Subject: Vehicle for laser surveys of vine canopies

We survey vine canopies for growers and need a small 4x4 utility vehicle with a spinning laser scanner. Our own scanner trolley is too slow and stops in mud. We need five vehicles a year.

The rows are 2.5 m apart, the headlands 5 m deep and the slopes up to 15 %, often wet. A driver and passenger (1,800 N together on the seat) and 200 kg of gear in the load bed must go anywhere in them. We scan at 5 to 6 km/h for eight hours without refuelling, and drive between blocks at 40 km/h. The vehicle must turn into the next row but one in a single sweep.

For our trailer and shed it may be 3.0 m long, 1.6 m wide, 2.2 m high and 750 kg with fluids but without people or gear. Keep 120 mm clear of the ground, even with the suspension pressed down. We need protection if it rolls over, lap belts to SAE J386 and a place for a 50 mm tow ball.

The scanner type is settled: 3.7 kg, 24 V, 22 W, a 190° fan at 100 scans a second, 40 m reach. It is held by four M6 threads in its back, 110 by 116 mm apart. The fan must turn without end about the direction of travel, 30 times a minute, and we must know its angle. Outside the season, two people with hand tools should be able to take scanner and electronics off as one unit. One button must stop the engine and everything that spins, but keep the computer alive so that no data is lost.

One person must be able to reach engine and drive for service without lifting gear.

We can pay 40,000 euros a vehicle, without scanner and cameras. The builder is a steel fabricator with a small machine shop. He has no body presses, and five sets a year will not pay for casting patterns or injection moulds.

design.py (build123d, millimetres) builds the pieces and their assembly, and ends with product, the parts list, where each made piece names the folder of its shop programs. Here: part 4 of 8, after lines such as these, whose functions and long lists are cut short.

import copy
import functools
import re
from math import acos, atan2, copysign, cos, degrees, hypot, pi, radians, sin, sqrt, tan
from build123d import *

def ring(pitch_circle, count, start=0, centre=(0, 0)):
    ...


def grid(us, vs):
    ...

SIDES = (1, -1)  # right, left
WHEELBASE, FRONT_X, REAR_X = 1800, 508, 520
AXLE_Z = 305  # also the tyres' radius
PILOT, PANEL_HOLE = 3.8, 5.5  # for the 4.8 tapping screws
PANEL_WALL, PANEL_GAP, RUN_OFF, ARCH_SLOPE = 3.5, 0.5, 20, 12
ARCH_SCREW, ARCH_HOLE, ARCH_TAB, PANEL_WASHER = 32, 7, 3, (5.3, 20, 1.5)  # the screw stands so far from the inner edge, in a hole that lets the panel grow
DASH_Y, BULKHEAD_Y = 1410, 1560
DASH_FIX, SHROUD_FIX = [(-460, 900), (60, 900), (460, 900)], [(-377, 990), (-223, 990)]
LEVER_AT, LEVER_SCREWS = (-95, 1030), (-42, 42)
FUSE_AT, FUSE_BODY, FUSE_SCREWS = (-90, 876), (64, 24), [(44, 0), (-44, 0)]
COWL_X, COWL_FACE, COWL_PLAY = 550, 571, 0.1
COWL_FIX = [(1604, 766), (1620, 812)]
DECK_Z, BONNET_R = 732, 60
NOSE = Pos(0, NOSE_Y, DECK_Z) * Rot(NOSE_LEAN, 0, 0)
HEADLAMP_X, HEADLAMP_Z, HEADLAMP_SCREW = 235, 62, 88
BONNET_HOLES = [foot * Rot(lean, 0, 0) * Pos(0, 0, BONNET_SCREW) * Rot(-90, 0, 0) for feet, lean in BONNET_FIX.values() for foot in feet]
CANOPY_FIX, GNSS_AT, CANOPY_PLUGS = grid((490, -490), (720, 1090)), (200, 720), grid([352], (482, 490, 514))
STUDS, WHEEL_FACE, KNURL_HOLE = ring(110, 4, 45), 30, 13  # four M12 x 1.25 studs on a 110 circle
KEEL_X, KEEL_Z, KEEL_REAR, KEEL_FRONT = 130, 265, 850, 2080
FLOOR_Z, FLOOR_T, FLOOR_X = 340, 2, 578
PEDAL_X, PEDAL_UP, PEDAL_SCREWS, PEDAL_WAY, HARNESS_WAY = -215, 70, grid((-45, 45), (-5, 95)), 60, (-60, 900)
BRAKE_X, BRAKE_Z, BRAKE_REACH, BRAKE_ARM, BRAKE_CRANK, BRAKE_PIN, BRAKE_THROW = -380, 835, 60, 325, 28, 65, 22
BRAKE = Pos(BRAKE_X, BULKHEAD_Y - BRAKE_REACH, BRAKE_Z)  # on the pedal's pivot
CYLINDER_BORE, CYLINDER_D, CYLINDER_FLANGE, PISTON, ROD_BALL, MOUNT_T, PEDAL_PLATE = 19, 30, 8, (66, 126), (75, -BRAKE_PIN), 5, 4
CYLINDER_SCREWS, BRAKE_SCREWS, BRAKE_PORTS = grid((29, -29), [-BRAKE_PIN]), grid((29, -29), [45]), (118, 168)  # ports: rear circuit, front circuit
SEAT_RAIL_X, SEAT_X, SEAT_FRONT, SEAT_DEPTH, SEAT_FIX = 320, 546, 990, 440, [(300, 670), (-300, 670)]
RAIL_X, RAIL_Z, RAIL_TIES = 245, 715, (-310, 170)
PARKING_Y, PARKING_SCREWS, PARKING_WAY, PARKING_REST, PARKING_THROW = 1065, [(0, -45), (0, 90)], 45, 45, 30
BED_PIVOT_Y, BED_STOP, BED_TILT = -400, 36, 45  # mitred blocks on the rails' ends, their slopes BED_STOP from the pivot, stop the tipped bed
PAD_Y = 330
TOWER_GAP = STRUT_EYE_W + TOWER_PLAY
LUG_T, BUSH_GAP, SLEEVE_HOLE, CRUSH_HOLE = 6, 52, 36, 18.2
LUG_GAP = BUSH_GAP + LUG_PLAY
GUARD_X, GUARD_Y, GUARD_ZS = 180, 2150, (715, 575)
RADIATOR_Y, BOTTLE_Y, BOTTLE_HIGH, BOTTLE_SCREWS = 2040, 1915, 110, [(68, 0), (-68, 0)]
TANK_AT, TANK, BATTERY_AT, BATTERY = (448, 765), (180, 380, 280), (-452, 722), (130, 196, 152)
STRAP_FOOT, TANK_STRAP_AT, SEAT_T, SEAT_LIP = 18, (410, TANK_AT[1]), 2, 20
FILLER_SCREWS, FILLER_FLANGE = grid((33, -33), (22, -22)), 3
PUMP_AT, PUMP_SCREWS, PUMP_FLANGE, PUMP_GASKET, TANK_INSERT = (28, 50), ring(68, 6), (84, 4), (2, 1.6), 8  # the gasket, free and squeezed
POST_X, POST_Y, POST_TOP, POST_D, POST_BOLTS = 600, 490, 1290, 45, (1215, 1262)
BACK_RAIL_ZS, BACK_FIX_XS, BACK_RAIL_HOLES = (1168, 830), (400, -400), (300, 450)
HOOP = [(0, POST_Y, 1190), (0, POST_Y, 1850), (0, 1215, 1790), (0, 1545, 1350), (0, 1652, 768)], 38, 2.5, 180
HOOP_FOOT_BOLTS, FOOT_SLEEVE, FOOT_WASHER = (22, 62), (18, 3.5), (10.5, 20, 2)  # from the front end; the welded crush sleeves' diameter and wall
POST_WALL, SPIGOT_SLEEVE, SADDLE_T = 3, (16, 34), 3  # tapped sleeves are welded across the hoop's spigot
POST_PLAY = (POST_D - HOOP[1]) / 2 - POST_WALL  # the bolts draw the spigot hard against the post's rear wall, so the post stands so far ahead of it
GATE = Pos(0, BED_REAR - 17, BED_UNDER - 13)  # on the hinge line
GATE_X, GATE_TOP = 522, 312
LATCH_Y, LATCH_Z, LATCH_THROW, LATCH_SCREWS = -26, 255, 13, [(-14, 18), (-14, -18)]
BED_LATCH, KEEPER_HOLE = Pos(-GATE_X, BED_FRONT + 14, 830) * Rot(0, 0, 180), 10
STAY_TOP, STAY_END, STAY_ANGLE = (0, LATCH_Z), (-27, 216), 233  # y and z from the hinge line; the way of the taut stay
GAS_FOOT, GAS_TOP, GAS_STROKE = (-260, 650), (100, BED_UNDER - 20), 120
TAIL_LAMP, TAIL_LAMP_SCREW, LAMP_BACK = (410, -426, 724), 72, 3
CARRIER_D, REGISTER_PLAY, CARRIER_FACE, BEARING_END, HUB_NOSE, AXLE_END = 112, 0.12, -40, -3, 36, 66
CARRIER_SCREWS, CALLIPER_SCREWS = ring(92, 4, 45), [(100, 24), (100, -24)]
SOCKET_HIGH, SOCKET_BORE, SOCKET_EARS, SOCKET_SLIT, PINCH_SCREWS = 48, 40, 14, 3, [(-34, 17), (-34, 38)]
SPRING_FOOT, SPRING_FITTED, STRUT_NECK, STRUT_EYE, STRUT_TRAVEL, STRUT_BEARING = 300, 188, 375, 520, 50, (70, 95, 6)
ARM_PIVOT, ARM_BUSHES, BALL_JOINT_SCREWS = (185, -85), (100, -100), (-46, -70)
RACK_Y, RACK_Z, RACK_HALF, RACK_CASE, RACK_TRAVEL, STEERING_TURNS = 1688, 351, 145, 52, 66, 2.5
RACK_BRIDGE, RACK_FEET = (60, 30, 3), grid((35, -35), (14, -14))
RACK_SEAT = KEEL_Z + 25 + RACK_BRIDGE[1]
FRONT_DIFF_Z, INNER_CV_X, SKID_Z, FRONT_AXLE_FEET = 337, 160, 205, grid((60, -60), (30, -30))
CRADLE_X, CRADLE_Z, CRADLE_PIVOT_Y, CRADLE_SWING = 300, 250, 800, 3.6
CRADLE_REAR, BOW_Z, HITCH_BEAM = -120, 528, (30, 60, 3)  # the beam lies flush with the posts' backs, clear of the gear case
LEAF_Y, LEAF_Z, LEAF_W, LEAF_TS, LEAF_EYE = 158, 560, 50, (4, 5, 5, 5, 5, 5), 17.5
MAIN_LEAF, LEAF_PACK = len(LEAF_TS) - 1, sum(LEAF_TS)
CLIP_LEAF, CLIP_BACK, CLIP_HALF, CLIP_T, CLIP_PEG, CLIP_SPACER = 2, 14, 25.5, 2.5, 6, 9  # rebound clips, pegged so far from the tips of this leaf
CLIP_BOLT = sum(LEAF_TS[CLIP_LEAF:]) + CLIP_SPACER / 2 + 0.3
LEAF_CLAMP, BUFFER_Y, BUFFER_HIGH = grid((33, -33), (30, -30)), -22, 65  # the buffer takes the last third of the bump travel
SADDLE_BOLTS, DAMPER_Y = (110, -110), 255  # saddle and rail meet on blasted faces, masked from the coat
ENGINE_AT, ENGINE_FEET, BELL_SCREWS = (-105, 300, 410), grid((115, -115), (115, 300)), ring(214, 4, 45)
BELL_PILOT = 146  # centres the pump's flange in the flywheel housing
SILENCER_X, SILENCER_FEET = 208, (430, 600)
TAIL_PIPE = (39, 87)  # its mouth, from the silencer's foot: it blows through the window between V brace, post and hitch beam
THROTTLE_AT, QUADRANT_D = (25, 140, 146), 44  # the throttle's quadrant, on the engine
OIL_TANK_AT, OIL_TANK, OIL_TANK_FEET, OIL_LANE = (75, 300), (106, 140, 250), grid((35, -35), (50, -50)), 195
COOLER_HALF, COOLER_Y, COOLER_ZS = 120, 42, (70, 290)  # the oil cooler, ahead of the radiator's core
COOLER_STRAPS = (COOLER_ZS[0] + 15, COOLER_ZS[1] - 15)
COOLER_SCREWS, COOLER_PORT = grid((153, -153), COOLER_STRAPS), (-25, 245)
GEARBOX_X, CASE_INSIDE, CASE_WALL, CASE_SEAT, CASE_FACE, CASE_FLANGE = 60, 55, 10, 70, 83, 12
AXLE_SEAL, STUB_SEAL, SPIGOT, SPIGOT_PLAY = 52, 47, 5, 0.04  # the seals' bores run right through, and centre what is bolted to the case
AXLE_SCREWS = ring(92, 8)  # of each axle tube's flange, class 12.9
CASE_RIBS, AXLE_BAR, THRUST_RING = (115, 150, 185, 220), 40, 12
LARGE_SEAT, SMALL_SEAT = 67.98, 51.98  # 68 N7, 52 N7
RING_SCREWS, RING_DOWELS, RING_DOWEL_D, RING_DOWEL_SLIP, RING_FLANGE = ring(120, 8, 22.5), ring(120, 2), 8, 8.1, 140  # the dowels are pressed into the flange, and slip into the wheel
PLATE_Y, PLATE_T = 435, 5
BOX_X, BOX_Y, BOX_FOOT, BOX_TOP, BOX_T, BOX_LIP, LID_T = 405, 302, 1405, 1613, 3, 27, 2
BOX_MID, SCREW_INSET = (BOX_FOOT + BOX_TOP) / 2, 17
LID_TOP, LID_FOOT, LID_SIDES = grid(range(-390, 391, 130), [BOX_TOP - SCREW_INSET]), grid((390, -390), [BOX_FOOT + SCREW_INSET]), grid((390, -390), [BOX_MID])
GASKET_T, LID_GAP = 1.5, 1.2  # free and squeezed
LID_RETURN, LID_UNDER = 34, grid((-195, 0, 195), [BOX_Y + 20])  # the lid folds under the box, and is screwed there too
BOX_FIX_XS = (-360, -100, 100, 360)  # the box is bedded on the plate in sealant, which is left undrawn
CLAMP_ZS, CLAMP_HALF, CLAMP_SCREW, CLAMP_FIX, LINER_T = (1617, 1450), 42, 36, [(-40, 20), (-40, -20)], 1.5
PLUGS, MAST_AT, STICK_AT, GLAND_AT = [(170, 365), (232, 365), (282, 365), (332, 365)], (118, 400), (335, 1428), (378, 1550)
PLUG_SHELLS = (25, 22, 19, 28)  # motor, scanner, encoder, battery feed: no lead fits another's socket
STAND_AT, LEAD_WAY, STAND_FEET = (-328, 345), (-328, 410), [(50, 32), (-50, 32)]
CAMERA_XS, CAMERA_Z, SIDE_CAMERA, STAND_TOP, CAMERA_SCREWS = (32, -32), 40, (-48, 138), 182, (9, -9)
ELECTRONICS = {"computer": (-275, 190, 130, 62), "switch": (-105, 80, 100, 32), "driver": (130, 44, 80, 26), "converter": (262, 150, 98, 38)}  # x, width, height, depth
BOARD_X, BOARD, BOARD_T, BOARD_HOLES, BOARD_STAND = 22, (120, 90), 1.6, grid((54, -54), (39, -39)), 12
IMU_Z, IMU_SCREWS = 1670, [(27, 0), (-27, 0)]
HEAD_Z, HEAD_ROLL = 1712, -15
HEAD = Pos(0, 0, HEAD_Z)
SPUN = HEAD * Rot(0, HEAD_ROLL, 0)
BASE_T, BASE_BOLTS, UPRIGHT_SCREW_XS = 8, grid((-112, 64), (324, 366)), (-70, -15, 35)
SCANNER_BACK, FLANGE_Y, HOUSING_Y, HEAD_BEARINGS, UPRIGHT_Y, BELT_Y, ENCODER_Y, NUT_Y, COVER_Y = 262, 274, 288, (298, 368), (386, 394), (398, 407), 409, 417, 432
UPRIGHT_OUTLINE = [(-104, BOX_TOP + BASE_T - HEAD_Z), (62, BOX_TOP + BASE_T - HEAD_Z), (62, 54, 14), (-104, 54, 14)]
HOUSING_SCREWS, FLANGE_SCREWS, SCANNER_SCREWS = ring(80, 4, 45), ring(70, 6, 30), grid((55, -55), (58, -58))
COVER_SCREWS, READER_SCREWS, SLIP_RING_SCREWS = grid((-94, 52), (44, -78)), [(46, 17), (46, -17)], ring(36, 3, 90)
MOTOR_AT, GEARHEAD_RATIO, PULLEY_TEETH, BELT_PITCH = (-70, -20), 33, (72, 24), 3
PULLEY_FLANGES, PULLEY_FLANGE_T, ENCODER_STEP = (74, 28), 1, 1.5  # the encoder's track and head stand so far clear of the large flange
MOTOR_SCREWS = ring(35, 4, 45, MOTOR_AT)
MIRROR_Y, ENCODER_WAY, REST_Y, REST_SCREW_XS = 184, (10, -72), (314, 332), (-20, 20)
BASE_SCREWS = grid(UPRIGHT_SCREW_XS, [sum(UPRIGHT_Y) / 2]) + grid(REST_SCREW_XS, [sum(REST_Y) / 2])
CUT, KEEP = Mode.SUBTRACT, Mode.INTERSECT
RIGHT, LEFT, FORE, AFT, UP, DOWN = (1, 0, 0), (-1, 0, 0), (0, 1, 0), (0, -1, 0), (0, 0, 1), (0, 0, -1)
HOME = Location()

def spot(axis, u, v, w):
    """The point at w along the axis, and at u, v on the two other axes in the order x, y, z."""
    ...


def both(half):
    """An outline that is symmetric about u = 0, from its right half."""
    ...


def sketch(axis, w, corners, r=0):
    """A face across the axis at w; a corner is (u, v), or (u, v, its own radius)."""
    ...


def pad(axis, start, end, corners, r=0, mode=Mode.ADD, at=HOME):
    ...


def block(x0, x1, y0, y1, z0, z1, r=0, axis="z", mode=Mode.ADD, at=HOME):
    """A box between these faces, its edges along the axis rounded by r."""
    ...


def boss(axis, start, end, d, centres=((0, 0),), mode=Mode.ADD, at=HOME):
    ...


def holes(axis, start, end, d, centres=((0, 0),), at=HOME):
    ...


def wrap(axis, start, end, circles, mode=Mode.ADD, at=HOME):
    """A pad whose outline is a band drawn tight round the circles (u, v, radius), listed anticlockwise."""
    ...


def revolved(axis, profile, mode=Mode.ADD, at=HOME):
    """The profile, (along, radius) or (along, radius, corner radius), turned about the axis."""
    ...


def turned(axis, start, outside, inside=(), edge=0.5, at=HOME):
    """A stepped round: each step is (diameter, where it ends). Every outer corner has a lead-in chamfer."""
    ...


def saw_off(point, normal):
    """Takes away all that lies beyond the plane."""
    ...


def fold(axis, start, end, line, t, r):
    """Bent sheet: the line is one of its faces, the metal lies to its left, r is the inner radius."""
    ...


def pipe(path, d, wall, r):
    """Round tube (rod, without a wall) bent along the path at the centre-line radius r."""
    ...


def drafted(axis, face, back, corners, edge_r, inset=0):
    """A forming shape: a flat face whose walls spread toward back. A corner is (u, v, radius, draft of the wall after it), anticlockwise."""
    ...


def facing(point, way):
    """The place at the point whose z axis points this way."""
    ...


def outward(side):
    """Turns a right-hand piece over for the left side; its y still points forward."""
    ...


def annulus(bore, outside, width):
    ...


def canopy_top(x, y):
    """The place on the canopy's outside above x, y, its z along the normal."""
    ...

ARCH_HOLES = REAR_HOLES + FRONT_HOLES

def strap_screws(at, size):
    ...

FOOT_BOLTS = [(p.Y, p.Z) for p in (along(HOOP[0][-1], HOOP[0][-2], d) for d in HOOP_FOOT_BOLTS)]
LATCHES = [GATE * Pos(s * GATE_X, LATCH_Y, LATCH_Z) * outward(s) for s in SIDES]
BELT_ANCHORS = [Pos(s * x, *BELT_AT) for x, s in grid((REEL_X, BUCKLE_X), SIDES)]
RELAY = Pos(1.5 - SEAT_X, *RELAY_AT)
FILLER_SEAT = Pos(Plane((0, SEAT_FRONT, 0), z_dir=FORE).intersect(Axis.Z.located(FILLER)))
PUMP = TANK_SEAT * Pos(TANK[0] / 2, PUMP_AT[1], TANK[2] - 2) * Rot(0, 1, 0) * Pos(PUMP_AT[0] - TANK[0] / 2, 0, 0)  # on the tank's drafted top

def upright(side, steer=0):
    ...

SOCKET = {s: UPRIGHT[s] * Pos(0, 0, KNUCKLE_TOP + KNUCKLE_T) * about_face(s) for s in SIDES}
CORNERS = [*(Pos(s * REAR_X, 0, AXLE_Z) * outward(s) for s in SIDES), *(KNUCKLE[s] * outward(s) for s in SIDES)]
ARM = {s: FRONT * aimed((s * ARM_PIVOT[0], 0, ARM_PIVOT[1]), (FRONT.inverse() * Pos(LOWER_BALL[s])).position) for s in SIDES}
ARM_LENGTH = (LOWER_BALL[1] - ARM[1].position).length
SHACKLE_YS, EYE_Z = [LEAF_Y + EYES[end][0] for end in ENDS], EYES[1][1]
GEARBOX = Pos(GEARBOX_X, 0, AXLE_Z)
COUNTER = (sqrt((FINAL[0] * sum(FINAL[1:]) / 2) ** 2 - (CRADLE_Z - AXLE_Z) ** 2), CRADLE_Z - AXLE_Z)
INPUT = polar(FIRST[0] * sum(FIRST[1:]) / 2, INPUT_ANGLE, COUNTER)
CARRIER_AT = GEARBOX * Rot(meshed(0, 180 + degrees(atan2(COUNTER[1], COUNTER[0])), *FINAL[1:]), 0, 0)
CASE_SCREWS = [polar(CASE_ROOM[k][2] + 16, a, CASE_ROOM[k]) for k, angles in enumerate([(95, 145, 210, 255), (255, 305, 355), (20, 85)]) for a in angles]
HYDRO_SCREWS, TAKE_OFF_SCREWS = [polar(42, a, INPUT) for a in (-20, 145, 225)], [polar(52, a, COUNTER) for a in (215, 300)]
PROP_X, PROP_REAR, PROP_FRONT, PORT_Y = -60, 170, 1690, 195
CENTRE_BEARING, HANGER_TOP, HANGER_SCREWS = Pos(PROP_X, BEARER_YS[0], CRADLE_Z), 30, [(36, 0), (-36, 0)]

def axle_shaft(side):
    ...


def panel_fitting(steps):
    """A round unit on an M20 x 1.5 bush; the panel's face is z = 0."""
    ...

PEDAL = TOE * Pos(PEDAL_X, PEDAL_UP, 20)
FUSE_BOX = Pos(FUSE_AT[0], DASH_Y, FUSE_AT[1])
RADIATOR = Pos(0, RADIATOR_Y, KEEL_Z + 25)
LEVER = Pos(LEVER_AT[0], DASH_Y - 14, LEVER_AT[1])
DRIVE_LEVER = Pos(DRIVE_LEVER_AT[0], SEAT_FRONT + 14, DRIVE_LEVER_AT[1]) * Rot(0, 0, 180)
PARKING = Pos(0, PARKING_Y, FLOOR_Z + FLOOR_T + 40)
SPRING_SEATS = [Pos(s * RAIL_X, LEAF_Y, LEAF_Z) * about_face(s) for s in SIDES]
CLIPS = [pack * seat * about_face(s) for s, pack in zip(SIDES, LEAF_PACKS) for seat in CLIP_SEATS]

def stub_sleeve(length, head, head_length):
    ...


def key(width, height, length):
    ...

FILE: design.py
def make_brake_plate():
    with BuildPart() as part:
        wrap("x", -10, 0, [(0, 0, 63), (*CALLIPER_SCREWS[1], 14), (*CALLIPER_SCREWS[0], 14)])
        boss("x", 0, 3, CARRIER_D + 10)
        holes("x", 0, 3, CARRIER_D)  # register for the bearing carrier
        holes("x", -10, 0, 60.2)
        holes("x", -10, 0, 8.5, CARRIER_SCREWS + CALLIPER_SCREWS)
    return part.part


def make_axle_saddle():
    with BuildPart() as part:
        bolts = [(y, CRADLE_Z - AXLE_Z) for y in sorted(SADDLE_BOLTS)]
        wrap("x", 0, 10, [(0, 0, 44), *[(*bolt, 20) for bolt in bolts]])
        holes("x", 0, 10, 60.2)
        holes("x", 0, 10, 12.5, bolts)
    return part.part


def make_right_axle_shaft():
    return axle_shaft(1)


def make_left_axle_shaft():
    return axle_shaft(-1)


def make_thrust_ring():
    with BuildPart() as part:
        turned("x", -THRUST_RING, [(49, 0)], [(28.1, 0)], edge=0.3)
    return part.part


def make_take_off_case():
    with BuildPart() as part:
        x = PROP_X - GEARBOX_X
        boss("x", -CASE_FACE - 80, -CASE_FACE, 78, [COUNTER])
        boss("x", -CASE_FACE, SPIGOT - CASE_FACE, STUB_SEAL - SPIGOT_PLAY, [COUNTER])
        block(x - 54, x, PROP_REAR - 24, PROP_REAR - 2, COUNTER[1] - 11, COUNTER[1] + 11, 6, "y")  # fork of the dog clutch
        for screw in TAKE_OFF_SCREWS:
            wrap("x", -CASE_FACE - 10, -CASE_FACE, [(*COUNTER, 24), (*screw, 10)])
        boss("y", COUNTER[0], PROP_REAR, 54, [(x, COUNTER[1])])
        holes("x", -CASE_FACE - 70, SPIGOT - CASE_FACE, 36.1, [COUNTER])
        holes("x", -CASE_FACE - 70.1, -CASE_FACE - 50.1, 68, [COUNTER])
        holes("y", COUNTER[0], PROP_REAR, 20.1, [(x, COUNTER[1])])
        holes("x", -CASE_FACE - 10, -CASE_FACE, 8.5, TAKE_OFF_SCREWS)
    return part.part

def make_take_off_sleeve():
    return stub_sleeve(70, 66, 19.8)


def make_hydrostatic_case():
    with BuildPart() as part:
        x, y, z = Vector(ENGINE_AT) - GEARBOX.position
        boss("x", -CASE_FACE - 105, -CASE_FACE, 104, [INPUT])
        boss("x", -CASE_FACE, SPIGOT - CASE_FACE, STUB_SEAL - SPIGOT_PLAY, [INPUT])
        block(x - 12, x + 62, INPUT[0] - 10, PORT_Y + 10, INPUT[1], z + 30, 10, "x")
        boss("y", INPUT[0] - 14, PORT_Y + 10, 84, [(x, z)])
        block(x - 62, x + 62, PORT_Y, y - 10, z - 62, z + 62, 22, "y")
        block(x - 68, x + 68, PORT_Y, PORT_Y + 25, z - 68, z + 68, 14, "y")  # port block
        boss("y", y - 10, y, 240, [(x, z)])
        boss("y", y, y + SPIGOT, BELL_PILOT - SPIGOT_PLAY, [(x, z)])
        boss("y", PORT_Y - 90, PORT_Y + 5, 68, [(x - 58, z + 48)])  # oil filter
        boss("z", z, z + 80, 22, [(x, 245)])  # swash plate trunnion
        block(x - 12, x + 70, 235, 255, z + 74, z + 80, 9)
        holes("x", -CASE_FACE - 100, SPIGOT - CASE_FACE, 36.1, [INPUT])
        holes("x", -CASE_FACE - 100.1, -CASE_FACE - 54.9, 73, [INPUT])
        holes("y", INPUT[0], y + SPIGOT, 44.1, [(x, z)])
        holes("y", INPUT[0] - 8.1, INPUT[0] + 45.1, 73, [(x, z)])
        holes("x", -CASE_FACE - 105, -CASE_FACE, 8.5, HYDRO_SCREWS)
        holes("y", y - 10, y, 8.5, [(x + u, z + v) for u, v in BELL_SCREWS])
    return part.part


def make_hydrostatic_motor_shaft():
    return stub_sleeve(100, 72, 45)


def make_hydrostatic_pump_shaft():
    with BuildPart() as part:
        turned("y", INPUT[0] - 8 - ENGINE_AT[1], [(71.5, INPUT[0] + 45 - ENGINE_AT[1]), (44, -1)])
        block(-10, 10, -32, 0, -10, 10, axis="y", mode=CUT)
    return part.part


def make_engine():
    with BuildPart() as part:
        bank = Rot(0, 58, 0)
        boss("y", 0, 55, 240)  # flywheel housing
        block(-100, 100, 55, 330, -90, 80, 35, "y")
        block(-85, 85, 80, 320, ENGINE_FOOT, -60, 20)  # sump
        for y in sorted({y for _, y in ENGINE_FEET}):
            block(-130, 130, y - 15, y + 15, ENGINE_FOOT, ENGINE_FOOT + 22, 10)
        block(-58, 58, 90, 300, 40, 195, 35, at=bank)
        block(-68, 68, 80, 310, 195, 240, 15, at=bank)  # cylinder head
        add(bank * drafted("z", 270, 240, [(-50, 95, 25, 8), (50, 95, 25, 8), (50, 295, 25, 8), (-50, 295, 25, 8)], 12))  # valve cover
        boss("z", 265, 282, 40, [(0, 250)], at=bank)
        boss("y", 70, 215, 104, [(-55, 122)])  # air cleaner
        x, y, z = THROTTLE_AT
        boss("x", x - 35, x + 80, 40, [(y, z - 24)])  # throttle body
        turned("z", z - 24, [(12, z - 3), (QUADRANT_D, z + 3)], edge=0, at=Pos(x, y, 0))
        boss("y", 225, 330, 96, [(-85, 105)])  # alternator
        boss("y", 55, 200, 70, [(-125, -10)])  # starter
        boss("x", -160, -95, 68, [(262, -30)])  # oil filter
        holes("y", 0, 330, 35.1)
        holes("y", 0, SPIGOT + 0.5, BELL_PILOT)
        holes("y", 7.8, 45.2, 192)
        holes("y", 0, 20, 8, BELL_SCREWS)
        holes("z", ENGINE_FOOT, ENGINE_FOOT + 18, 8, ENGINE_FEET)
    return part.part


def make_crankshaft():
    with BuildPart() as part:
        turned("y", 0, [(35, 8), (190, 45), (35, 332), (110, 352)])
        block(-10, 10, -30, 0, -10, 10, axis="y")
    return part.part


def make_silencer():
    with BuildPart() as part:
        x, z = TAIL_PIPE
        turned("y", 400, [(124, 660)], edge=6, at=Pos(0, 0, 104))
        pipe([(0, 410, 104), (0, 60, 104), (x, -30, z), (x, CRADLE_REAR, z)], 30, 0, 60)
        for y in SILENCER_FEET:
            block(-20, 20, y - 15, y + 15, 0, 50, 6)
        pipe([(-30, 500, 104), (-90, 500, 104), (-108, 500, 160)], 30, 0, 30)
        holes("y", CRADLE_REAR, CRADLE_REAR + 70, 16, [TAIL_PIPE])
        holes("z", 0, 18, 8, [(0, y) for y in SILENCER_FEET])
    return part.part


def make_radiator():
    with BuildPart() as part:
        block(-165, 165, -18, 18, 30, 320)
        for z in (0, 310):
            block(-170, 170, -25, 25, z, z + 40, 8, "x")
        turned("y", -95, [(90, -60), (270, -18)], edge=6, at=Pos(0, 0, 175))
        turned("z", 348, [(32, 370), (52, 382)], edge=1)  # filler neck and pressure cap
        holes("z", 0, 18, 8, [(s * KEEL_X, 0) for s in SIDES])
        holes("y", 2, 18, 6, COOLER_SCREWS)
    return part.part


def make_oil_cooler():
    with BuildPart() as part:
        low, high = COOLER_ZS
        block(20 - COOLER_HALF, COOLER_HALF - 20, COOLER_Y - 14, COOLER_Y + 14, low + 4, high - 4)
        for s in SIDES:
            block(s * (COOLER_HALF - 24), s * COOLER_HALF, COOLER_Y - 16, COOLER_Y + 16, low, high, 5)
            boss("y", 18, COOLER_Y, 12, grid([s * (COOLER_HALF - 12)], COOLER_STRAPS))
            pipe([(s * (COOLER_HALF - 10), COOLER_Y, COOLER_PORT[1]), (s * OIL_LANE, COOLER_Y, COOLER_PORT[1]), (s * OIL_LANE, *COOLER_PORT)], 14, 0, 25)
            for z in COOLER_STRAPS:
                block(s * (COOLER_HALF - 24), s * 164, 18, 21, z - 10, z + 10, 4, "y")
        holes("y", 18, 21, 6.6, COOLER_SCREWS)
    return part.part


def make_oil_tank():
    with BuildPart() as part:
        w, l, h = OIL_TANK
        block(-w / 2, w / 2, -l / 2, l / 2, 0, h, 12)
        turned("z", h - 2, [(36, h + 12), (52, h + 32)], edge=1)  # filler and breather
        block(-9, 9, -l / 2 - 6, 0, h - 90, h - 15, 8, "y")  # sight glass
        holes("z", 0, 14, 8, OIL_TANK_FEET)
    return part.part


def make_expansion_bottle():
    with BuildPart() as part:
        block(-55, 55, -35, 35, 0, BOTTLE_HIGH, 18)
        block(-78, 78, -12, 12, 0, 3, 6)
        turned("z", BOTTLE_HIGH - 2, [(32, BOTTLE_HIGH + 8), (40, BOTTLE_HIGH + 24)], edge=1)
        holes("z", 0, 3, PANEL_HOLE, BOTTLE_SCREWS)
    return part.part


ENGINE_FOOT = CRADLE_Z + 25 + LUG_T - ENGINE_AT[2]
CASE_SEATS = [facing((s * CASE_INSIDE, 0, 0), (s, 0, 0)) for s in SIDES]
LARGE_BEARINGS = [*(GEARBOX * seat for seat in CASE_SEATS), *(HEAD * facing((0, y, 0), FORE) for y in HEAD_BEARINGS)]


# ---- Sensor box ----
def box_channel(edge, way, lid_screws):
    """The box's top (way -1) or bottom (way 1), with a lip for the lid and one for the back plate."""
    line = [(BOX_Y, way * BOX_LIP), (BOX_Y, 0), (PLATE_Y, 0), (PLATE_Y, way * BOX_LIP)]
    fold("x", -BOX_X, BOX_X, line[::way], BOX_T, BOX_T)
    holes("y", BOX_Y, BOX_Y + BOX_T, 6.4, [(x, z - edge) for x, z in lid_screws])
    holes("y", PLATE_Y - BOX_T, PLATE_Y, 6.4, grid(BOX_FIX_XS, [way * SCREW_INSET]))


def ear_screws(name):
    x, width = ELECTRONICS[name][:2]
    return [(x + k * (width / 2 + 7), BOX_MID) for k in SIDES]


def electronics(name):
    """A finned case with two mounting ears, on the back plate."""
    x, w, h, depth = ELECTRONICS[name]
    with BuildPart() as part:
        block(-w / 2, w / 2, -depth, 0, -h / 2, h / 2, 4, "y")
        block(-w / 2 - 13, w / 2 + 13, -3, 0, -12, 12, 4, "y")
        for k in range(1, w // 12):
            block(12 * k - w / 2 - 2, 12 * k - w / 2 + 2, -depth, 5 - depth, -h / 2, h / 2, mode=CUT)
        holes("y", -3, 0, 4.5, [(u - x, 0) for u, _ in ear_screws(name)])
    return part.part


def clamp_half(depth):
    block(-52, 52, 1, depth, -CLAMP_HALF, CLAMP_HALF, 3)
    holes("z", -CLAMP_HALF, CLAMP_HALF, HOOP[1] + 2 * LINER_T)
    for k in SIDES:
        block(47, 52, 0, depth, k * 18, k * 26, mode=CUT)


CLAMPS = [Pos(s * POST_X, POST_Y, z) * outward(s) for s, z in grid(SIDES, CLAMP_ZS)]
PLATE_SCREWS = [(s * (POST_X + x), z + k) for s, z in grid(SIDES, CLAMP_ZS) for x, k in CLAMP_FIX]
BOX_FIX = grid(BOX_FIX_XS, (BOX_TOP - SCREW_INSET, BOX_FOOT + SCREW_INSET))
STAND = Pos(*STAND_AT, BOX_TOP)
GLAND, TWIN_GLAND = Plane((GLAND_AT[0], PLATE_Y + PLATE_T, GLAND_AT[1]), x_dir=LEFT, z_dir=FORE).location, Pos(*LEAD_WAY, BOX_TOP)
BOARD_AT = Pos(BOARD_X, PLATE_Y + PLATE_T - BOARD_STAND, BOX_MID) * Rot(90, 0, 0)


def make_back_plate():
    with BuildPart() as part:
        front = PLATE_Y + PLATE_T
        pad("y", PLATE_Y, front, both([(POST_X, BOX_FOOT), (POST_X, 1678), (455, 1714), (130, 1768)]), 5)
        for s in SIDES:
            pad("y", PLATE_Y, front, [(s * 215, 1635), (s * 330, 1635), (s * 440, 1700), (s * 215, 1735)], 10, CUT)
        holes("y", PLATE_Y, front, 6.6, PLATE_SCREWS)
        holes("y", PLATE_Y, front, 5.5, BOX_FIX)
        holes("y", PLATE_Y, front, 4, [p for name in ELECTRONICS for p in ear_screws(name)] + [(x, IMU_Z + z) for x, z in IMU_SCREWS])
        holes("y", PLATE_Y, front, 4.2, [(BOARD_X + x, BOX_MID + z) for x, z in BOARD_HOLES])
        holes("y", PLATE_Y, front, 16, [GLAND_AT])
        holes("y", PLATE_Y, front, 50, [(0, HEAD_Z)])  # the slip ring's tail and its lead pass through
    return part.part


def make_box_top():
    with BuildPart() as part:
        box_channel(BOX_TOP, -1, LID_TOP)
        holes("z", -BOX_T, 0, 20.5, [*PLUGS, MAST_AT])
        holes("z", -BOX_T, 0, 9, BASE_BOLTS)
        holes("z", -BOX_T, 0, 16.3, [LEAD_WAY])
        holes("z", -BOX_T, 0, PILOT, [(STAND_AT[0] + x, STAND_AT[1] + y) for x, y in STAND_FEET])
    return part.part


def make_box_bottom():
    with BuildPart() as part:
        box_channel(BOX_FOOT, 1, LID_FOOT)
        holes("z", 0, BOX_T, 6.4, LID_UNDER)
        holes("z", 0, BOX_T, 12, [STAND_AT])  # way for the camera leads, and vent
    return part.part


def make_right_box_end():
    with BuildPart() as part:
        block(0, BOX_T, BOX_Y, PLATE_Y, BOX_FOOT, BOX_TOP, 5, "x")
        holes("x", 0, BOX_T, 20.5, [STICK_AT])
    return part.part


def make_left_box_end():
    with BuildPart() as part:
        block(-BOX_T, 0, BOX_Y, PLATE_Y, BOX_FOOT, BOX_TOP, 5, "x")
    return part.part


def make_lid_tab():
    with BuildPart() as part:
        pad("y", 0, BOX_T, [(BOX_X - LID_SIDES[0][0], -15), (BOX_X - LID_SIDES[0][0], 15), (-11, 15, 5), (-11, -15, 5)])
        holes("y", 0, BOX_T, 6.4)
    return part.part


def make_box_lid():
    with BuildPart() as part:
        fold("x", -BOX_X - BOX_T, BOX_X + BOX_T, [(LID_RETURN, BOX_FOOT), (0, BOX_FOOT), (0, BOX_TOP)], LID_T, LID_T)
        holes("z", BOX_FOOT - LID_T, BOX_FOOT, 5.5, [(x, y - BOX_Y + LID_GAP) for x, y in LID_UNDER])
        holes("y", -LID_T, 0, 5.5, LID_TOP + LID_FOOT + LID_SIDES)
    return part.part


def make_lid_gasket():
    with BuildPart() as part:
        block(-BOX_X - BOX_T, BOX_X + BOX_T, -GASKET_T, 0, BOX_FOOT + 5, BOX_TOP - 5, 3, "y")
        block(BOX_LIP - BOX_X, BOX_X - BOX_LIP, -GASKET_T, 0, BOX_FOOT + BOX_LIP, BOX_TOP - BOX_LIP, 5, "y", CUT)
        holes("y", -GASKET_T, 0, 5.5, LID_TOP + LID_FOOT + LID_SIDES)
    return part.part


def make_clamp_saddle():
    with BuildPart() as part:
        clamp_half(POST_Y - PLATE_Y - PLATE_T)
        mirror(about=Plane.XZ, mode=Mode.REPLACE)
        holes("y", -22, 0, 8, [(k * CLAMP_SCREW, 0) for k in SIDES])
        holes("y", PLATE_Y + PLATE_T - POST_Y, PLATE_Y + PLATE_T - POST_Y + 15, 6, CLAMP_FIX)
        holes("x", 34, 52, 8, [(-38, 0)])
    return part.part


def make_clamp_cap():
    with BuildPart() as part:
        clamp_half(32)
        holes("y", 0, 32, 9, [(k * CLAMP_SCREW, 0) for k in SIDES])
    return part.part


def make_clamp_liner():
    with BuildPart() as part:
        turned("z", -CLAMP_HALF, [(HOOP[1] + 2 * LINER_T, CLAMP_HALF)], [(HOOP[1] - 0.5, CLAMP_HALF)], edge=0)
        saw_off((0, 1, 0), AFT)
    return part.part


def make_clamp_handle():
    with BuildPart() as part:
        turned("z", -14, [(8, 0), (18, 10), (10, 44), (24, 68), (18, 80)], edge=1)
    return part.part


def make_computer():
    return electronics("computer")


def make_network_switch():
    return electronics("switch")


def make_motor_driver():
    return electronics("driver")


def make_converter():
    return electronics("converter")


def make_power_board():
    with BuildPart() as part:
        block(-BOARD[0] / 2, BOARD[0] / 2, -BOARD[1] / 2, BOARD[1] / 2, 0, BOARD_T)
        holes("z", 0, BOARD_T, 3.2, BOARD_HOLES)
    return part.part


def make_inertial_unit():
    with BuildPart() as part:
        block(-22, 22, 0, 11, -12, 12, 2, "y")
        block(-33, 33, 0, 3, -8, 8, 3, "y")
        holes("y", 0, 3, 4.5, IMU_SCREWS)
    return part.part


def make_satellite_receiver():
    return panel_fitting([(40, 5), (58, 30)])


def circular_plug(shell):
    return panel_fitting([(34, 6), (shell, 12), (shell + 12, 32), (shell + 2, 44), (16, 56)])


def make_motor_plug():
    return circular_plug(PLUG_SHELLS[0])


def make_data_plug():
    return circular_plug(PLUG_SHELLS[1])


def make_encoder_plug():
    return circular_plug(PLUG_SHELLS[2])


def make_panel_plug():
    return circular_plug(PLUG_SHELLS[3])


def make_mast_antenna():
    return panel_fitting([(30, 40), (18, 205)])


def make_stick_antenna():
    return panel_fitting([(32, 145)])


def make_camera_stand():
    with BuildPart() as part:
        x, z = SIDE_CAMERA
        block(-62, 62, -25, 44, 0, 5, 8)
        pad("y", 8, 14, [(-52, 0), (52, 0), (52, 62), (34, 78), (34, STAND_TOP), (-16, STAND_TOP), (-16, z + 20), (x - 20, z + 20), (x - 20, z - 20), (-16, z - 20), (-16, 78), (-52, 62)], 3)
        pad("x", 6, 12, [(10, 0), (40, 0), (22, STAND_TOP), (10, STAND_TOP)])
        block(-30, 48, -28, 22, STAND_TOP - 6, STAND_TOP, 6)
        holes("z", 0, 5, PANEL_HOLE, STAND_FEET)
        holes("y", 8, 14, 4.5, [(u + k, v) for u, v in [*grid(CAMERA_XS, [CAMERA_Z]), SIDE_CAMERA] for k in CAMERA_SCREWS])
        holes("z", STAND_TOP - 6, STAND_TOP, 4.5, [(9 + 3 * k, -12) for k in CAMERA_SCREWS])
    return part.part


def make_camera():
    with BuildPart() as part:
        block(-16, 16, -30, 0, -16, 16, 3, "y")
        turned("y", -62, [(46, -50), (38, -30)], edge=1.5)
        holes("y", -62, -58, 32)
        holes("y", -8, 0, 4, [(k, 0) for k in CAMERA_SCREWS])
    return part.part


def make_thermal_camera():
    with BuildPart() as part:
        block(-24, 24, -32, 0, -21, 21, 4, "y")
        boss("y", -40, -32, 22)
        holes("y", -8, 0, 4, [(k, 0) for k in CAMERA_SCREWS])
    return part.part


def make_light_sensor():
    with BuildPart() as part:
        add(drafted("z", 30, 0, [(-56, -24, 8, 2), (56, -24, 8, 2), (56, 24, 8, 2), (-56, 24, 8, 2)], 3))
        holes("z", 0, 8, 4, [(3 * k, 0) for k in CAMERA_SCREWS])
    return part.part


# ---- Spinning head ----
def pulley_r(count):
    return count * BELT_PITCH / (2 * pi) - 0.38


SPINDLE_KEY = Pos(16.5, 396, 0) * Rot(0, 0, -90)
MOTOR = HEAD * Pos(MOTOR_AT[0], 0, MOTOR_AT[1])


def make_head_base():
    with BuildPart() as part:
        block(-126, 78, 308, COVER_Y, 0, BASE_T, 8)
        holes("z", 0, BASE_T, 9, BASE_BOLTS)
        holes("z", 0, BASE_T, 5.5, BASE_SCREWS)
        holes("z", 0, 4, 12, BASE_SCREWS)
    return part.part


def make_head_upright():
    with BuildPart() as part:
        pad("y", *UPRIGHT_Y, UPRIGHT_OUTLINE)
        # The motor slides 0.6 each way in its holes, to set the belt
        for d, centres in ((56, [(0, 0)]), (25.5, [MOTOR_AT]), (5.2, MOTOR_SCREWS), (5.5, HOUSING_SCREWS + COVER_SCREWS), (4, READER_SCREWS), (10, [ENCODER_WAY])):
            holes("y", *UPRIGHT_Y, d, centres)
        holes("z", UPRIGHT_OUTLINE[0][1], UPRIGHT_OUTLINE[0][1] + 15, 5, grid(UPRIGHT_SCREW_XS, [sum(UPRIGHT_Y) / 2]))
    return part.part


def make_head_housing():
    with BuildPart() as part:
        turned("y", HOUSING_Y, [(92, UPRIGHT_Y[0])], [(LARGE_SEAT, HEAD_BEARINGS[0] + 15), (62, HEAD_BEARINGS[1]), (LARGE_SEAT, UPRIGHT_Y[0])])
        holes("z", -46, -34, 6, [(0, sum(REST_Y) / 2)])
        holes("y", UPRIGHT_Y[0] - 12, UPRIGHT_Y[0], 5, HOUSING_SCREWS)
    return part.part


def make_head_rest():
    with BuildPart() as part:
        foot, middle = UPRIGHT_OUTLINE[0][1], sum(REST_Y) / 2
        block(-29, 29, *REST_Y, foot, -40, 2, "y")
        holes("y", *REST_Y, 92)
        holes("z", foot, -40, 6.6, [(0, middle)])
        block(-8, 8, *REST_Y, foot - 5, foot + 13, 3, "y", CUT)
        holes("z", foot, foot + 16, 5, grid(REST_SCREW_XS, [middle]))
    return part.part


def make_spindle():
    with BuildPart() as part:
        turned("y", FLANGE_Y - 2.5, [(49.97, FLANGE_Y), (84, FLANGE_Y + 10), (48, HEAD_BEARINGS[0]), (40.01, NUT_Y - 3), (37.6, NUT_Y + 0.5), (40, NUT_Y + 10)], [(25, NUT_Y + 10)])  # journal 40 k5, for bearings, pulley and encoder ring
        holes("y", FLANGE_Y, FLANGE_Y + 10, 6, FLANGE_SCREWS)
        add(SPINDLE_KEY * key(6, 6, 20), mode=CUT)
    return part.part


def make_bearing_spacer():
    with BuildPart() as part:
        turned("y", HEAD_BEARINGS[0] + 15, [(47, HEAD_BEARINGS[1])], [(40.1, HEAD_BEARINGS[1])])
    return part.part


def make_spindle_seal():
    return annulus(48, 68, 8)


def make_spindle_pulley():
    with BuildPart() as part:
        r, end = pulley_r(PULLEY_TEETH[0]), ENCODER_Y - PULLEY_FLANGE_T
        turned("y", HEAD_BEARINGS[1] + 15, [(50, BELT_Y[0] - 0.5), (2 * r, end)], [(40.04, end)], edge=0)
        holes("y", BELT_Y[0] - 0.5, end, 1.8, ring(2 * r, PULLEY_TEETH[0]))
        block(0, 22.8, HEAD_BEARINGS[1], NUT_Y, -3, 3, mode=CUT)
    return part.part


def make_pulley_flange():
    """Goes on after the belt, and keeps it off the encoder; the spindle's nut clamps it."""
    return annulus(40.3, PULLEY_FLANGES[0], PULLEY_FLANGE_T)


def make_encoder_ring():
    with BuildPart() as part:
        turned("z", 0, [(54, ENCODER_STEP), (66, ENCODER_STEP + 4), (54, NUT_Y - ENCODER_Y)], [(40.03, NUT_Y - ENCODER_Y)], edge=0)
    return part.part


def make_encoder_reader():
    with BuildPart() as part:
        block(38, 54, UPRIGHT_Y[1], ENCODER_Y + ENCODER_STEP + 5, -11, 11)
        block(33.5, 40, ENCODER_Y + ENCODER_STEP, ENCODER_Y + ENCODER_STEP + 5, -6, 6)
        block(40, 52, UPRIGHT_Y[1], UPRIGHT_Y[1] + 3, -22, 22, 3, "y")
        holes("y", UPRIGHT_Y[1], UPRIGHT_Y[1] + 3, 4.5, READER_SCREWS)
    return part.part


def make_lead_bush():
    return annulus(5, 10.5, UPRIGHT_Y[1] - UPRIGHT_Y[0])


def make_spindle_nut():
    with BuildPart() as part:
        turned("y", 0, [(58, 9)], [(40, 9)])
        for k in range(4):
            block(26.5, 30, 0, 9, -3, 3, mode=CUT, at=Rot(0, 90 * k, 0))
    return part.part


def make_spin_motor():
    with BuildPart() as part:
        face = UPRIGHT_Y[0]
        turned("y", face - 82, [(45, face - 56), (42, face), (24, face + 2)])
        holes("y", face - 30.1, face + 2, 8.05)
        holes("y", face - 10, face, 4, ring(35, 4, 45))
    return part.part


def make_spin_motor_shaft():
    with BuildPart() as part:
        boss("y", UPRIGHT_Y[0] - 30, ENCODER_Y + 7, 8)
        block(-4, 4, BELT_Y[0], ENCODER_Y + 7, 3.5, 4, mode=CUT)
    return part.part


def make_motor_pulley():
    with BuildPart() as part:
        r, start, end = pulley_r(PULLEY_TEETH[1]), BELT_Y[0] - 0.2, BELT_Y[1] + 0.6
        turned("y", start - PULLEY_FLANGE_T, [(PULLEY_FLANGES[1], start), (2 * r, end), (PULLEY_FLANGES[1], end + PULLEY_FLANGE_T), (18, ENCODER_Y + 7)], [(8.02, ENCODER_Y + 7)], edge=0)
        holes("y", start, end, 1.8, ring(2 * r, PULLEY_TEETH[1]))
        holes("z", 0, 9, 4, [(0, ENCODER_Y + 3)])
    return part.part


def make_belt():
    with BuildPart() as part:
        for back, mode in ((1.3, Mode.ADD), (0, CUT)):
            wrap("y", *BELT_Y, [(0, 0, pulley_r(PULLEY_TEETH[0]) + back), (*MOTOR_AT, pulley_r(PULLEY_TEETH[1]) + back)], mode)
    return part.part


def make_drive_cover():
    with BuildPart() as part:
        (x0, z0), (x1, _), (_, z1, r) = UPRIGHT_OUTLINE[:3]
        pad("y", UPRIGHT_Y[1], COVER_Y, [(x0, z0 + 0.5), (x1, z0 + 0.5), *UPRIGHT_OUTLINE[2:]])
        block(x0 + 3, x1 - 3, UPRIGHT_Y[1], COVER_Y - 4, z0 + 3.5, z1 - 3, r - 3, "y", CUT)
        boss("y", UPRIGHT_Y[1], COVER_Y, 15, COVER_SCREWS)
        holes("y", UPRIGHT_Y[1], UPRIGHT_Y[1] + 20, PILOT, COVER_SCREWS)
        holes("y", COVER_Y - 4, COVER_Y, 26)
        holes("y", COVER_Y - 4, COVER_Y, 4, SLIP_RING_SCREWS)
    return part.part


def make_slip_ring_stator():
    with BuildPart() as part:
        turned("y", COVER_Y - 36, [(22, COVER_Y), (44, COVER_Y + 2.5), (22, COVER_Y + 6)])
        holes("y", COVER_Y - 36, COVER_Y - 9.9, 8.05)
        holes("y", COVER_Y, COVER_Y + 2.5, 3.2, SLIP_RING_SCREWS)
    return part.part


def make_slip_ring_rotor():
    with BuildPart() as part:
        turned("y", COVER_Y - 48, [(8, COVER_Y - 10)])
    return part.part


def make_rotor_bush():
    return annulus(7.7, 25.8, 10)


def make_scanner_cradle():
    with BuildPart() as part:
        block(-72, 72, SCANNER_BACK, FLANGE_Y, -70, 70, 12, "y")
        holes("y", FLANGE_Y - 3, FLANGE_Y, 50)
        for d, centres in ((25, [(0, 0)]), (6.6, FLANGE_SCREWS + SCANNER_SCREWS)):
            holes("y", SCANNER_BACK, FLANGE_Y, d, centres)
        holes("y", SCANNER_BACK, SCANNER_BACK + 6.5, 11, FLANGE_SCREWS)
        block(0, 80, SCANNER_BACK, SCANNER_BACK + 7.5, -5, 5, mode=CUT)  # way for the scanner's lead
    return part.part


def make_scanner_body():
    with BuildPart() as part:
        back, nose = SCANNER_BACK, SCANNER_BACK - 155
        section = lambda front, half, r: [(back, -half, 5), (back, half, 5), (front, half, r), (front, -half, r)]
        pad("x", 5, 28, section(nose, 80, 78))
        loft([sketch("x", 28, section(nose, 80, 78)), sketch("x", 100, section(nose + 50, 78, 22))], ruled=True)
        block(-80, 5, back - 26, back, -76, 76, 5, "x")
        pad("x", -85, -77, section(nose + 4, 76, 74))
        holes("x", 5, 30.1, 12.05, [(MIRROR_Y, 0)])
        holes("y", back - 10, back, 6, SCANNER_SCREWS)
    return part.part


def make_scanner_hood():
    with BuildPart() as part:
        revolved("x", [(-77, 46), (-77, 62), (-58, 63), (-56, 57), (-8, 69), (-6, 73), (5, 73), (5, 46)], at=Pos(0, MIRROR_Y, 0))
        saw_off((0, SCANNER_BACK - 26, 0), FORE)
    return part.part


def make_scanner_plug():
    with BuildPart() as part:
        block(100, 118, SCANNER_BACK - 70, SCANNER_BACK - 4, -72, 72, 6, "x")
        boss("x", 118, 130, 16, grid([SCANNER_BACK - 25], (-45, -15, 15, 45)))  # M12 sockets
    return part.part


def make_scanner_mirror():
    with BuildPart() as part:
        turned("x", -65, [(56, 4.8), (12, 30)])
        saw_off((-32, 0, 0), (-1, -1, 0))
    return part.part


# ---- Fasteners: where each one bears, its z pointing out of the work ----
def screws(axis, w, way, centres, at=HOME):
    return [at * facing(spot(axis, u, v, w), spot(axis, 0, 0, way)) for u, v in centres]


def far_side(bolts, grip):
    """The nuts of these bolts."""
    return [bolt * Pos(0, 0, -grip) * Rot(180, 0, 0) for bolt in bolts]


def each(lists):
    return [item for items in lists for item in items]


# Every screw or stud in a tapped hole, and the spindle's nut, goes in with medium thread locker; all other nuts that carry load lock themselves, but for the torqued wheel nuts
LUG_FACE, SHACKLE_FACE = LUG_GAP / 2 + LUG_T, BUSH_GAP / 2 + LUG_T
FIX = {
    "Bolt M12x90": {
        "arm": each(screws("y", y + LUG_FACE * y / abs(y), y / abs(y), [(0, 0)], ARM[s]) for s, y in grid(SIDES, ARM_BUSHES)),
        "cradle": each(screws("x", s * (CRADLE_X + LUG_FACE), s, [(CRADLE_PIVOT_Y, CRADLE_Z)]) for s in SIDES),
        "shackle": each(screws("x", s * (RAIL_X + SHACKLE_FACE), s, grid(SHACKLE_YS, (RAIL_Z, LEAF_Z + EYE_Z))) for s in SIDES),
        "damper": each(screws("x", s * (CRADLE_X + 48), s, [(DAMPER_Y, CRADLE_Z)]) for s in SIDES),
        "bed": each(screws("x", s * (RAIL_X - 33), -s, [(BED_PIVOT_Y, RAIL_Z)]) for s in SIDES),
    },
    "Bolt M12x65": {"saddle": each(screws("x", s * (CRADLE_X + 30), s, grid(SADDLE_BOLTS, [CRADLE_Z])) for s in SIDES)},
    "Bolt M12x55": {
        "strut": each(screws("y", -TOWER_GAP / 2 - LUG_T, -1, [(0, STRUT_EYE)], upright(s)) for s in SIDES),
        "damper": each(screws("x", s * (CRADLE_X + 48), s, [(DAMPER_Y, RAIL_Z)]) for s in SIDES),
    },
    "Bolt M12x110": {"guard": screws("y", GUARD_Y + 20, 1, [(s * GUARD_X, KEEL_Z) for s in SIDES])},
    "Bolt M12x30": {"belt": each(screws("x", LUG_T / 2 + 3, 1, [(0, 0)], at) for at in BELT_ANCHORS)},
    "Wheel stud": {"hub": each(screws("x", 14, -1, STUDS, corner) for corner in CORNERS)},
    "Wheel nut": {"hub": each(screws("x", WHEEL_FACE + 4, 1, STUDS, corner) for corner in CORNERS)},
    "Bolt M10x50": {"hoop": each(screws("x", s * (POST_X + HOOP[1] / 2 + FOOT_WASHER[2]), s, FOOT_BOLTS) for s in SIDES)},
    "Bolt M10x25": {"post": screws("y", POST_Y + POST_PLAY - POST_D / 2 - SADDLE_T, -1, grid((POST_X, -POST_X), POST_BOLTS))},
    "Screw M10x30": {"ring": screws("x", 0, 1, RING_SCREWS, CARRIER_AT)},  # class 10.9 at 65 N m: their friction alone holds 2,300 N m
    "Screw M8x120": {"hydrostatic": screws("x", -CASE_FACE - 105, -1, HYDRO_SCREWS, GEARBOX)},
    "Screw M8x50": {
        "clamp": each(screws("y", 32, 1, [(k * CLAMP_SCREW, 0) for k in SIDES], clamp) for clamp in CLAMPS),
        "leaf": each(screws("z", LEAF_PACK + 10, 1, LEAF_CLAMP, seat) for seat in SPRING_SEATS),
    },
    "Screw M8x40": {"strut": each(screws("y", SOCKET_EARS, 1, PINCH_SCREWS, SOCKET[s]) for s in SIDES)},
    "Screw M8x35": {"centre": [seat * Pos(0, 0, LEAF_PACK - LEAF_TS[-1]) for seat in SPRING_SEATS]},
    "Screw M8x30": {"brake": screws("y", BRAKE_REACH - FLOOR_T - PEDAL_PLATE, -1, CYLINDER_SCREWS, BRAKE)},
    "Screw M8x25": {
        "carrier": each(screws("x", CARRIER_FACE - 10, -1, CARRIER_SCREWS, corner) for corner in CORNERS),
        "calliper": each(screws("x", CARRIER_FACE - 10, -1, CALLIPER_SCREWS, corner) for corner in CORNERS),
        "case": screws("x", CASE_FLANGE, 1, CASE_SCREWS, GEARBOX),
        "axle": each(screws("x", s * (CASE_FACE + 10), s, AXLE_SCREWS, GEARBOX) for s in SIDES),
        "take-off": screws("x", -CASE_FACE - 10, -1, TAKE_OFF_SCREWS, GEARBOX),
        "bell": screws("y", -10, -1, BELL_SCREWS, Pos(ENGINE_AT)),
        "head": screws("z", BOX_TOP + BASE_T, 1, BASE_BOLTS),
        "brake": screws("y", BRAKE_REACH - FLOOR_T - PEDAL_PLATE, -1, BRAKE_SCREWS, BRAKE),
    },
    "Screw M8x20": {
        "engine": screws("z", ENGINE_FOOT - LUG_T, -1, ENGINE_FEET, Pos(ENGINE_AT)),
        "silencer": screws("z", CRADLE_Z + 25, -1, grid([SILENCER_X], SILENCER_FEET)),
    },
    "Arm screw": {"ball joint": each(screws("z", 4, 1, [(ARM_LENGTH + x, 0) for x in BALL_JOINT_SCREWS], ARM[s]) for s in SIDES)},

    "Screw M8x16": {
        "front axle": screws("z", SKID_Z, -1, FRONT_AXLE_FEET, Pos(0, WHEELBASE, 0)),
        "radiator": screws("z", KEEL_Z + 22, -1, [(s * KEEL_X, RADIATOR_Y) for s in SIDES]),
        "rack": screws("z", RACK_SEAT - RACK_BRIDGE[2], -1, RACK_FEET, Pos(0, RACK_Y, 0)),
        "pedal": screws("z", -13.3, 1, PEDAL_SCREWS, PEDAL),
        "parking": screws("z", -36, 1, PARKING_SCREWS, PARKING),
        "centre bearing": screws("z", HANGER_TOP - 7, -1, HANGER_SCREWS, CENTRE_BEARING),
        "oil tank": screws("z", CRADLE_Z + 25, -1, OIL_TANK_FEET, Pos(*OIL_TANK_AT, 0)),
    },
    "Shoulder screw": {"gate": each(screws("x", s * (GATE_X + 3), s, [(0, 0)], GATE) for s in SIDES), "gas spring": screws("x", -5, 1, [GAS_FOOT, GAS_TOP])},
    "Screw M6x65": {"clip": each(screws("x", CLIP_HALF + CLIP_T, 1, [(0, CLIP_BOLT)], clip) for clip in CLIPS)},
    "Screw M6x40": {"rest": screws("z", UPRIGHT_OUTLINE[0][1] + 13, -1, [(0, sum(REST_Y) / 2)], HEAD)},
    "Screw M6x20": {"scanner": screws("y", FLANGE_Y, 1, SCANNER_SCREWS, SPUN)},
    "Screw M6x16": {
        "flange": screws("y", SCANNER_BACK + 6.5, -1, FLANGE_SCREWS, SPUN),
        "plate": screws("y", PLATE_Y, -1, PLATE_SCREWS),
        "cooler": screws("y", 21, 1, COOLER_SCREWS, RADIATOR),
    },
    "Screw M6x12": {"cowl": each(screws("x", s * (COWL_FACE - COWL_PLAY - PANEL_WALL - 1.6), -s, COWL_FIX) for s in SIDES)},
    "Screw M5x16": {
        "lever": screws("y", 10, -1, grid([0], LEVER_SCREWS), LEVER),
        "stay": each(screws("x", s * (GATE_X + 9), s, [STAY_END], GATE) for s in SIDES),
        "headlamp": screws("y", 4, 1, [(s * HEADLAMP_X + k * HEADLAMP_SCREW, HEADLAMP_Z) for s, k in grid(SIDES, SIDES)], NOSE),
        "housing": screws("y", UPRIGHT_Y[1], 1, HOUSING_SCREWS, HEAD),
        "upright": screws("z", BOX_TOP + 4, -1, BASE_SCREWS),
        "drive lever": screws("y", 10, -1, grid([0], LEVER_SCREWS), DRIVE_LEVER),
        "arch": [at * Pos(0, 0, PANEL_WALL + PANEL_WASHER[2]) for at in ARCH_HOLES],
        "fuse box": screws("y", -4, -1, FUSE_SCREWS, FUSE_BOX),
    },
    "Screw M5x12": {
        "lid": screws("y", BOX_Y - LID_GAP - LID_T, -1, LID_TOP + LID_FOOT + LID_SIDES),
        "box": screws("y", PLATE_Y + PLATE_T, 1, BOX_FIX),
        "stay": each(screws("x", s * (GATE_X + 17), s, [STAY_TOP], GATE) for s in SIDES),
        "bed latch": screws("y", 14, 1, LATCH_SCREWS, BED_LATCH),
        "pad": screws("z", RAIL_Z + 29, 1, [(s * RAIL_X, PAD_Y) for s in SIDES]),
        "lid foot": screws("z", BOX_FOOT - LID_T, -1, LID_UNDER),
        "bottle": screws("z", 3, 1, BOTTLE_SCREWS, Pos(0, BOTTLE_Y, DECK_Z)),
        "relay": screws("x", -1.5, -1, [(0, 0)], RELAY),
        "filler": screws("y", FILLER_FLANGE, 1, FILLER_SCREWS, FILLER_SEAT),
        "pump": screws("z", PUMP_GASKET[1] + PUMP_FLANGE[1], 1, PUMP_SCREWS, PUMP),
    },
    "Clinch nut": {
        "box": screws("y", BOX_Y + BOX_T, 1, LID_TOP + LID_FOOT + LID_SIDES) + screws("y", PLATE_Y - BOX_T, -1, BOX_FIX),
        "seat": screws("y", SEAT_FRONT - 1.5, -1, SEAT_FIX),
        "lid foot": screws("z", BOX_FOOT + BOX_T, 1, LID_UNDER),
        "filler": screws("y", -1.5, -1, FILLER_SCREWS, FILLER_SEAT),
    },
    "Screw M4x16": {"motor": screws("y", UPRIGHT_Y[1], 1, MOTOR_SCREWS, HEAD)},
    "Screw M4x12": {
        "light": screws("z", STAND_TOP - 6, -1, [(9 + 3 * k, -12) for k in CAMERA_SCREWS], STAND),
        "camera": screws("y", 14, 1, [(u + k, v) for u, v in [*grid(CAMERA_XS, [CAMERA_Z]), SIDE_CAMERA] for k in CAMERA_SCREWS], STAND),
    },
    "Screw M4x8": {
        "electronics": screws("y", PLATE_Y - 3, -1, each(ear_screws(name) for name in ELECTRONICS)),
        "inertial": screws("y", PLATE_Y + PLATE_T + 3, 1, IMU_SCREWS, Pos(0, 0, IMU_Z)),
        "reader": screws("y", UPRIGHT_Y[1] + 3, 1, READER_SCREWS, HEAD),
    },
    "Screw M3x8": {"board": screws("z", BOARD_T, 1, BOARD_HOLES, BOARD_AT)},
    "Standoff": {"board": screws("z", -BOARD_STAND, 1, BOARD_HOLES, BOARD_AT)},
    "Panel screw": {
        "dash": screws("y", DASH_Y, -1, DASH_FIX),
        "bonnet": [at * Pos(0, 0, PANEL_WASHER[2]) for at in BONNET_HOLES],
        "tail lamp": screws("y", TAIL_LAMP[1] - LAMP_BACK - 4, -1, [(s * TAIL_LAMP[0] + k * TAIL_LAMP_SCREW, TAIL_LAMP[2]) for s, k in grid(SIDES, SIDES)]),
        "strap": screws("z", FLOOR_Z + FLOOR_T + 2, 1, strap_screws(TANK_STRAP_AT, TANK) + strap_screws(BATTERY_AT, BATTERY)),
        "backrest": screws("y", POST_Y + 16.5, 1, grid(BACK_FIX_XS, BACK_RAIL_ZS)),
        "latch": each(screws("y", 10, -1, LATCH_SCREWS, latch) for latch in LATCHES),
        "stand": screws("z", 5, 1, STAND_FEET, STAND),
    },
    "Cover screw": {"cover": screws("y", UPRIGHT_Y[0], -1, COVER_SCREWS, HEAD)},
    "Panel washer": {"arch": [at * Pos(0, 0, PANEL_WALL) for at in ARCH_HOLES], "bonnet": BONNET_HOLES},
    "Canopy screw": {"canopy": [Pos(canopy_top(x, y).position) * Pos(0, 0, 4.5) for x, y in CANOPY_FIX]},
    "Blanking plug": {"canopy": [canopy_top(x, y) for x, y in CANOPY_PLUGS]},
    "Screw M3x6": {"slip ring": screws("y", COVER_Y + 2.5, 1, SLIP_RING_SCREWS, HEAD), "shroud": screws("y", DASH_Y - 3, -1, SHROUD_FIX)},
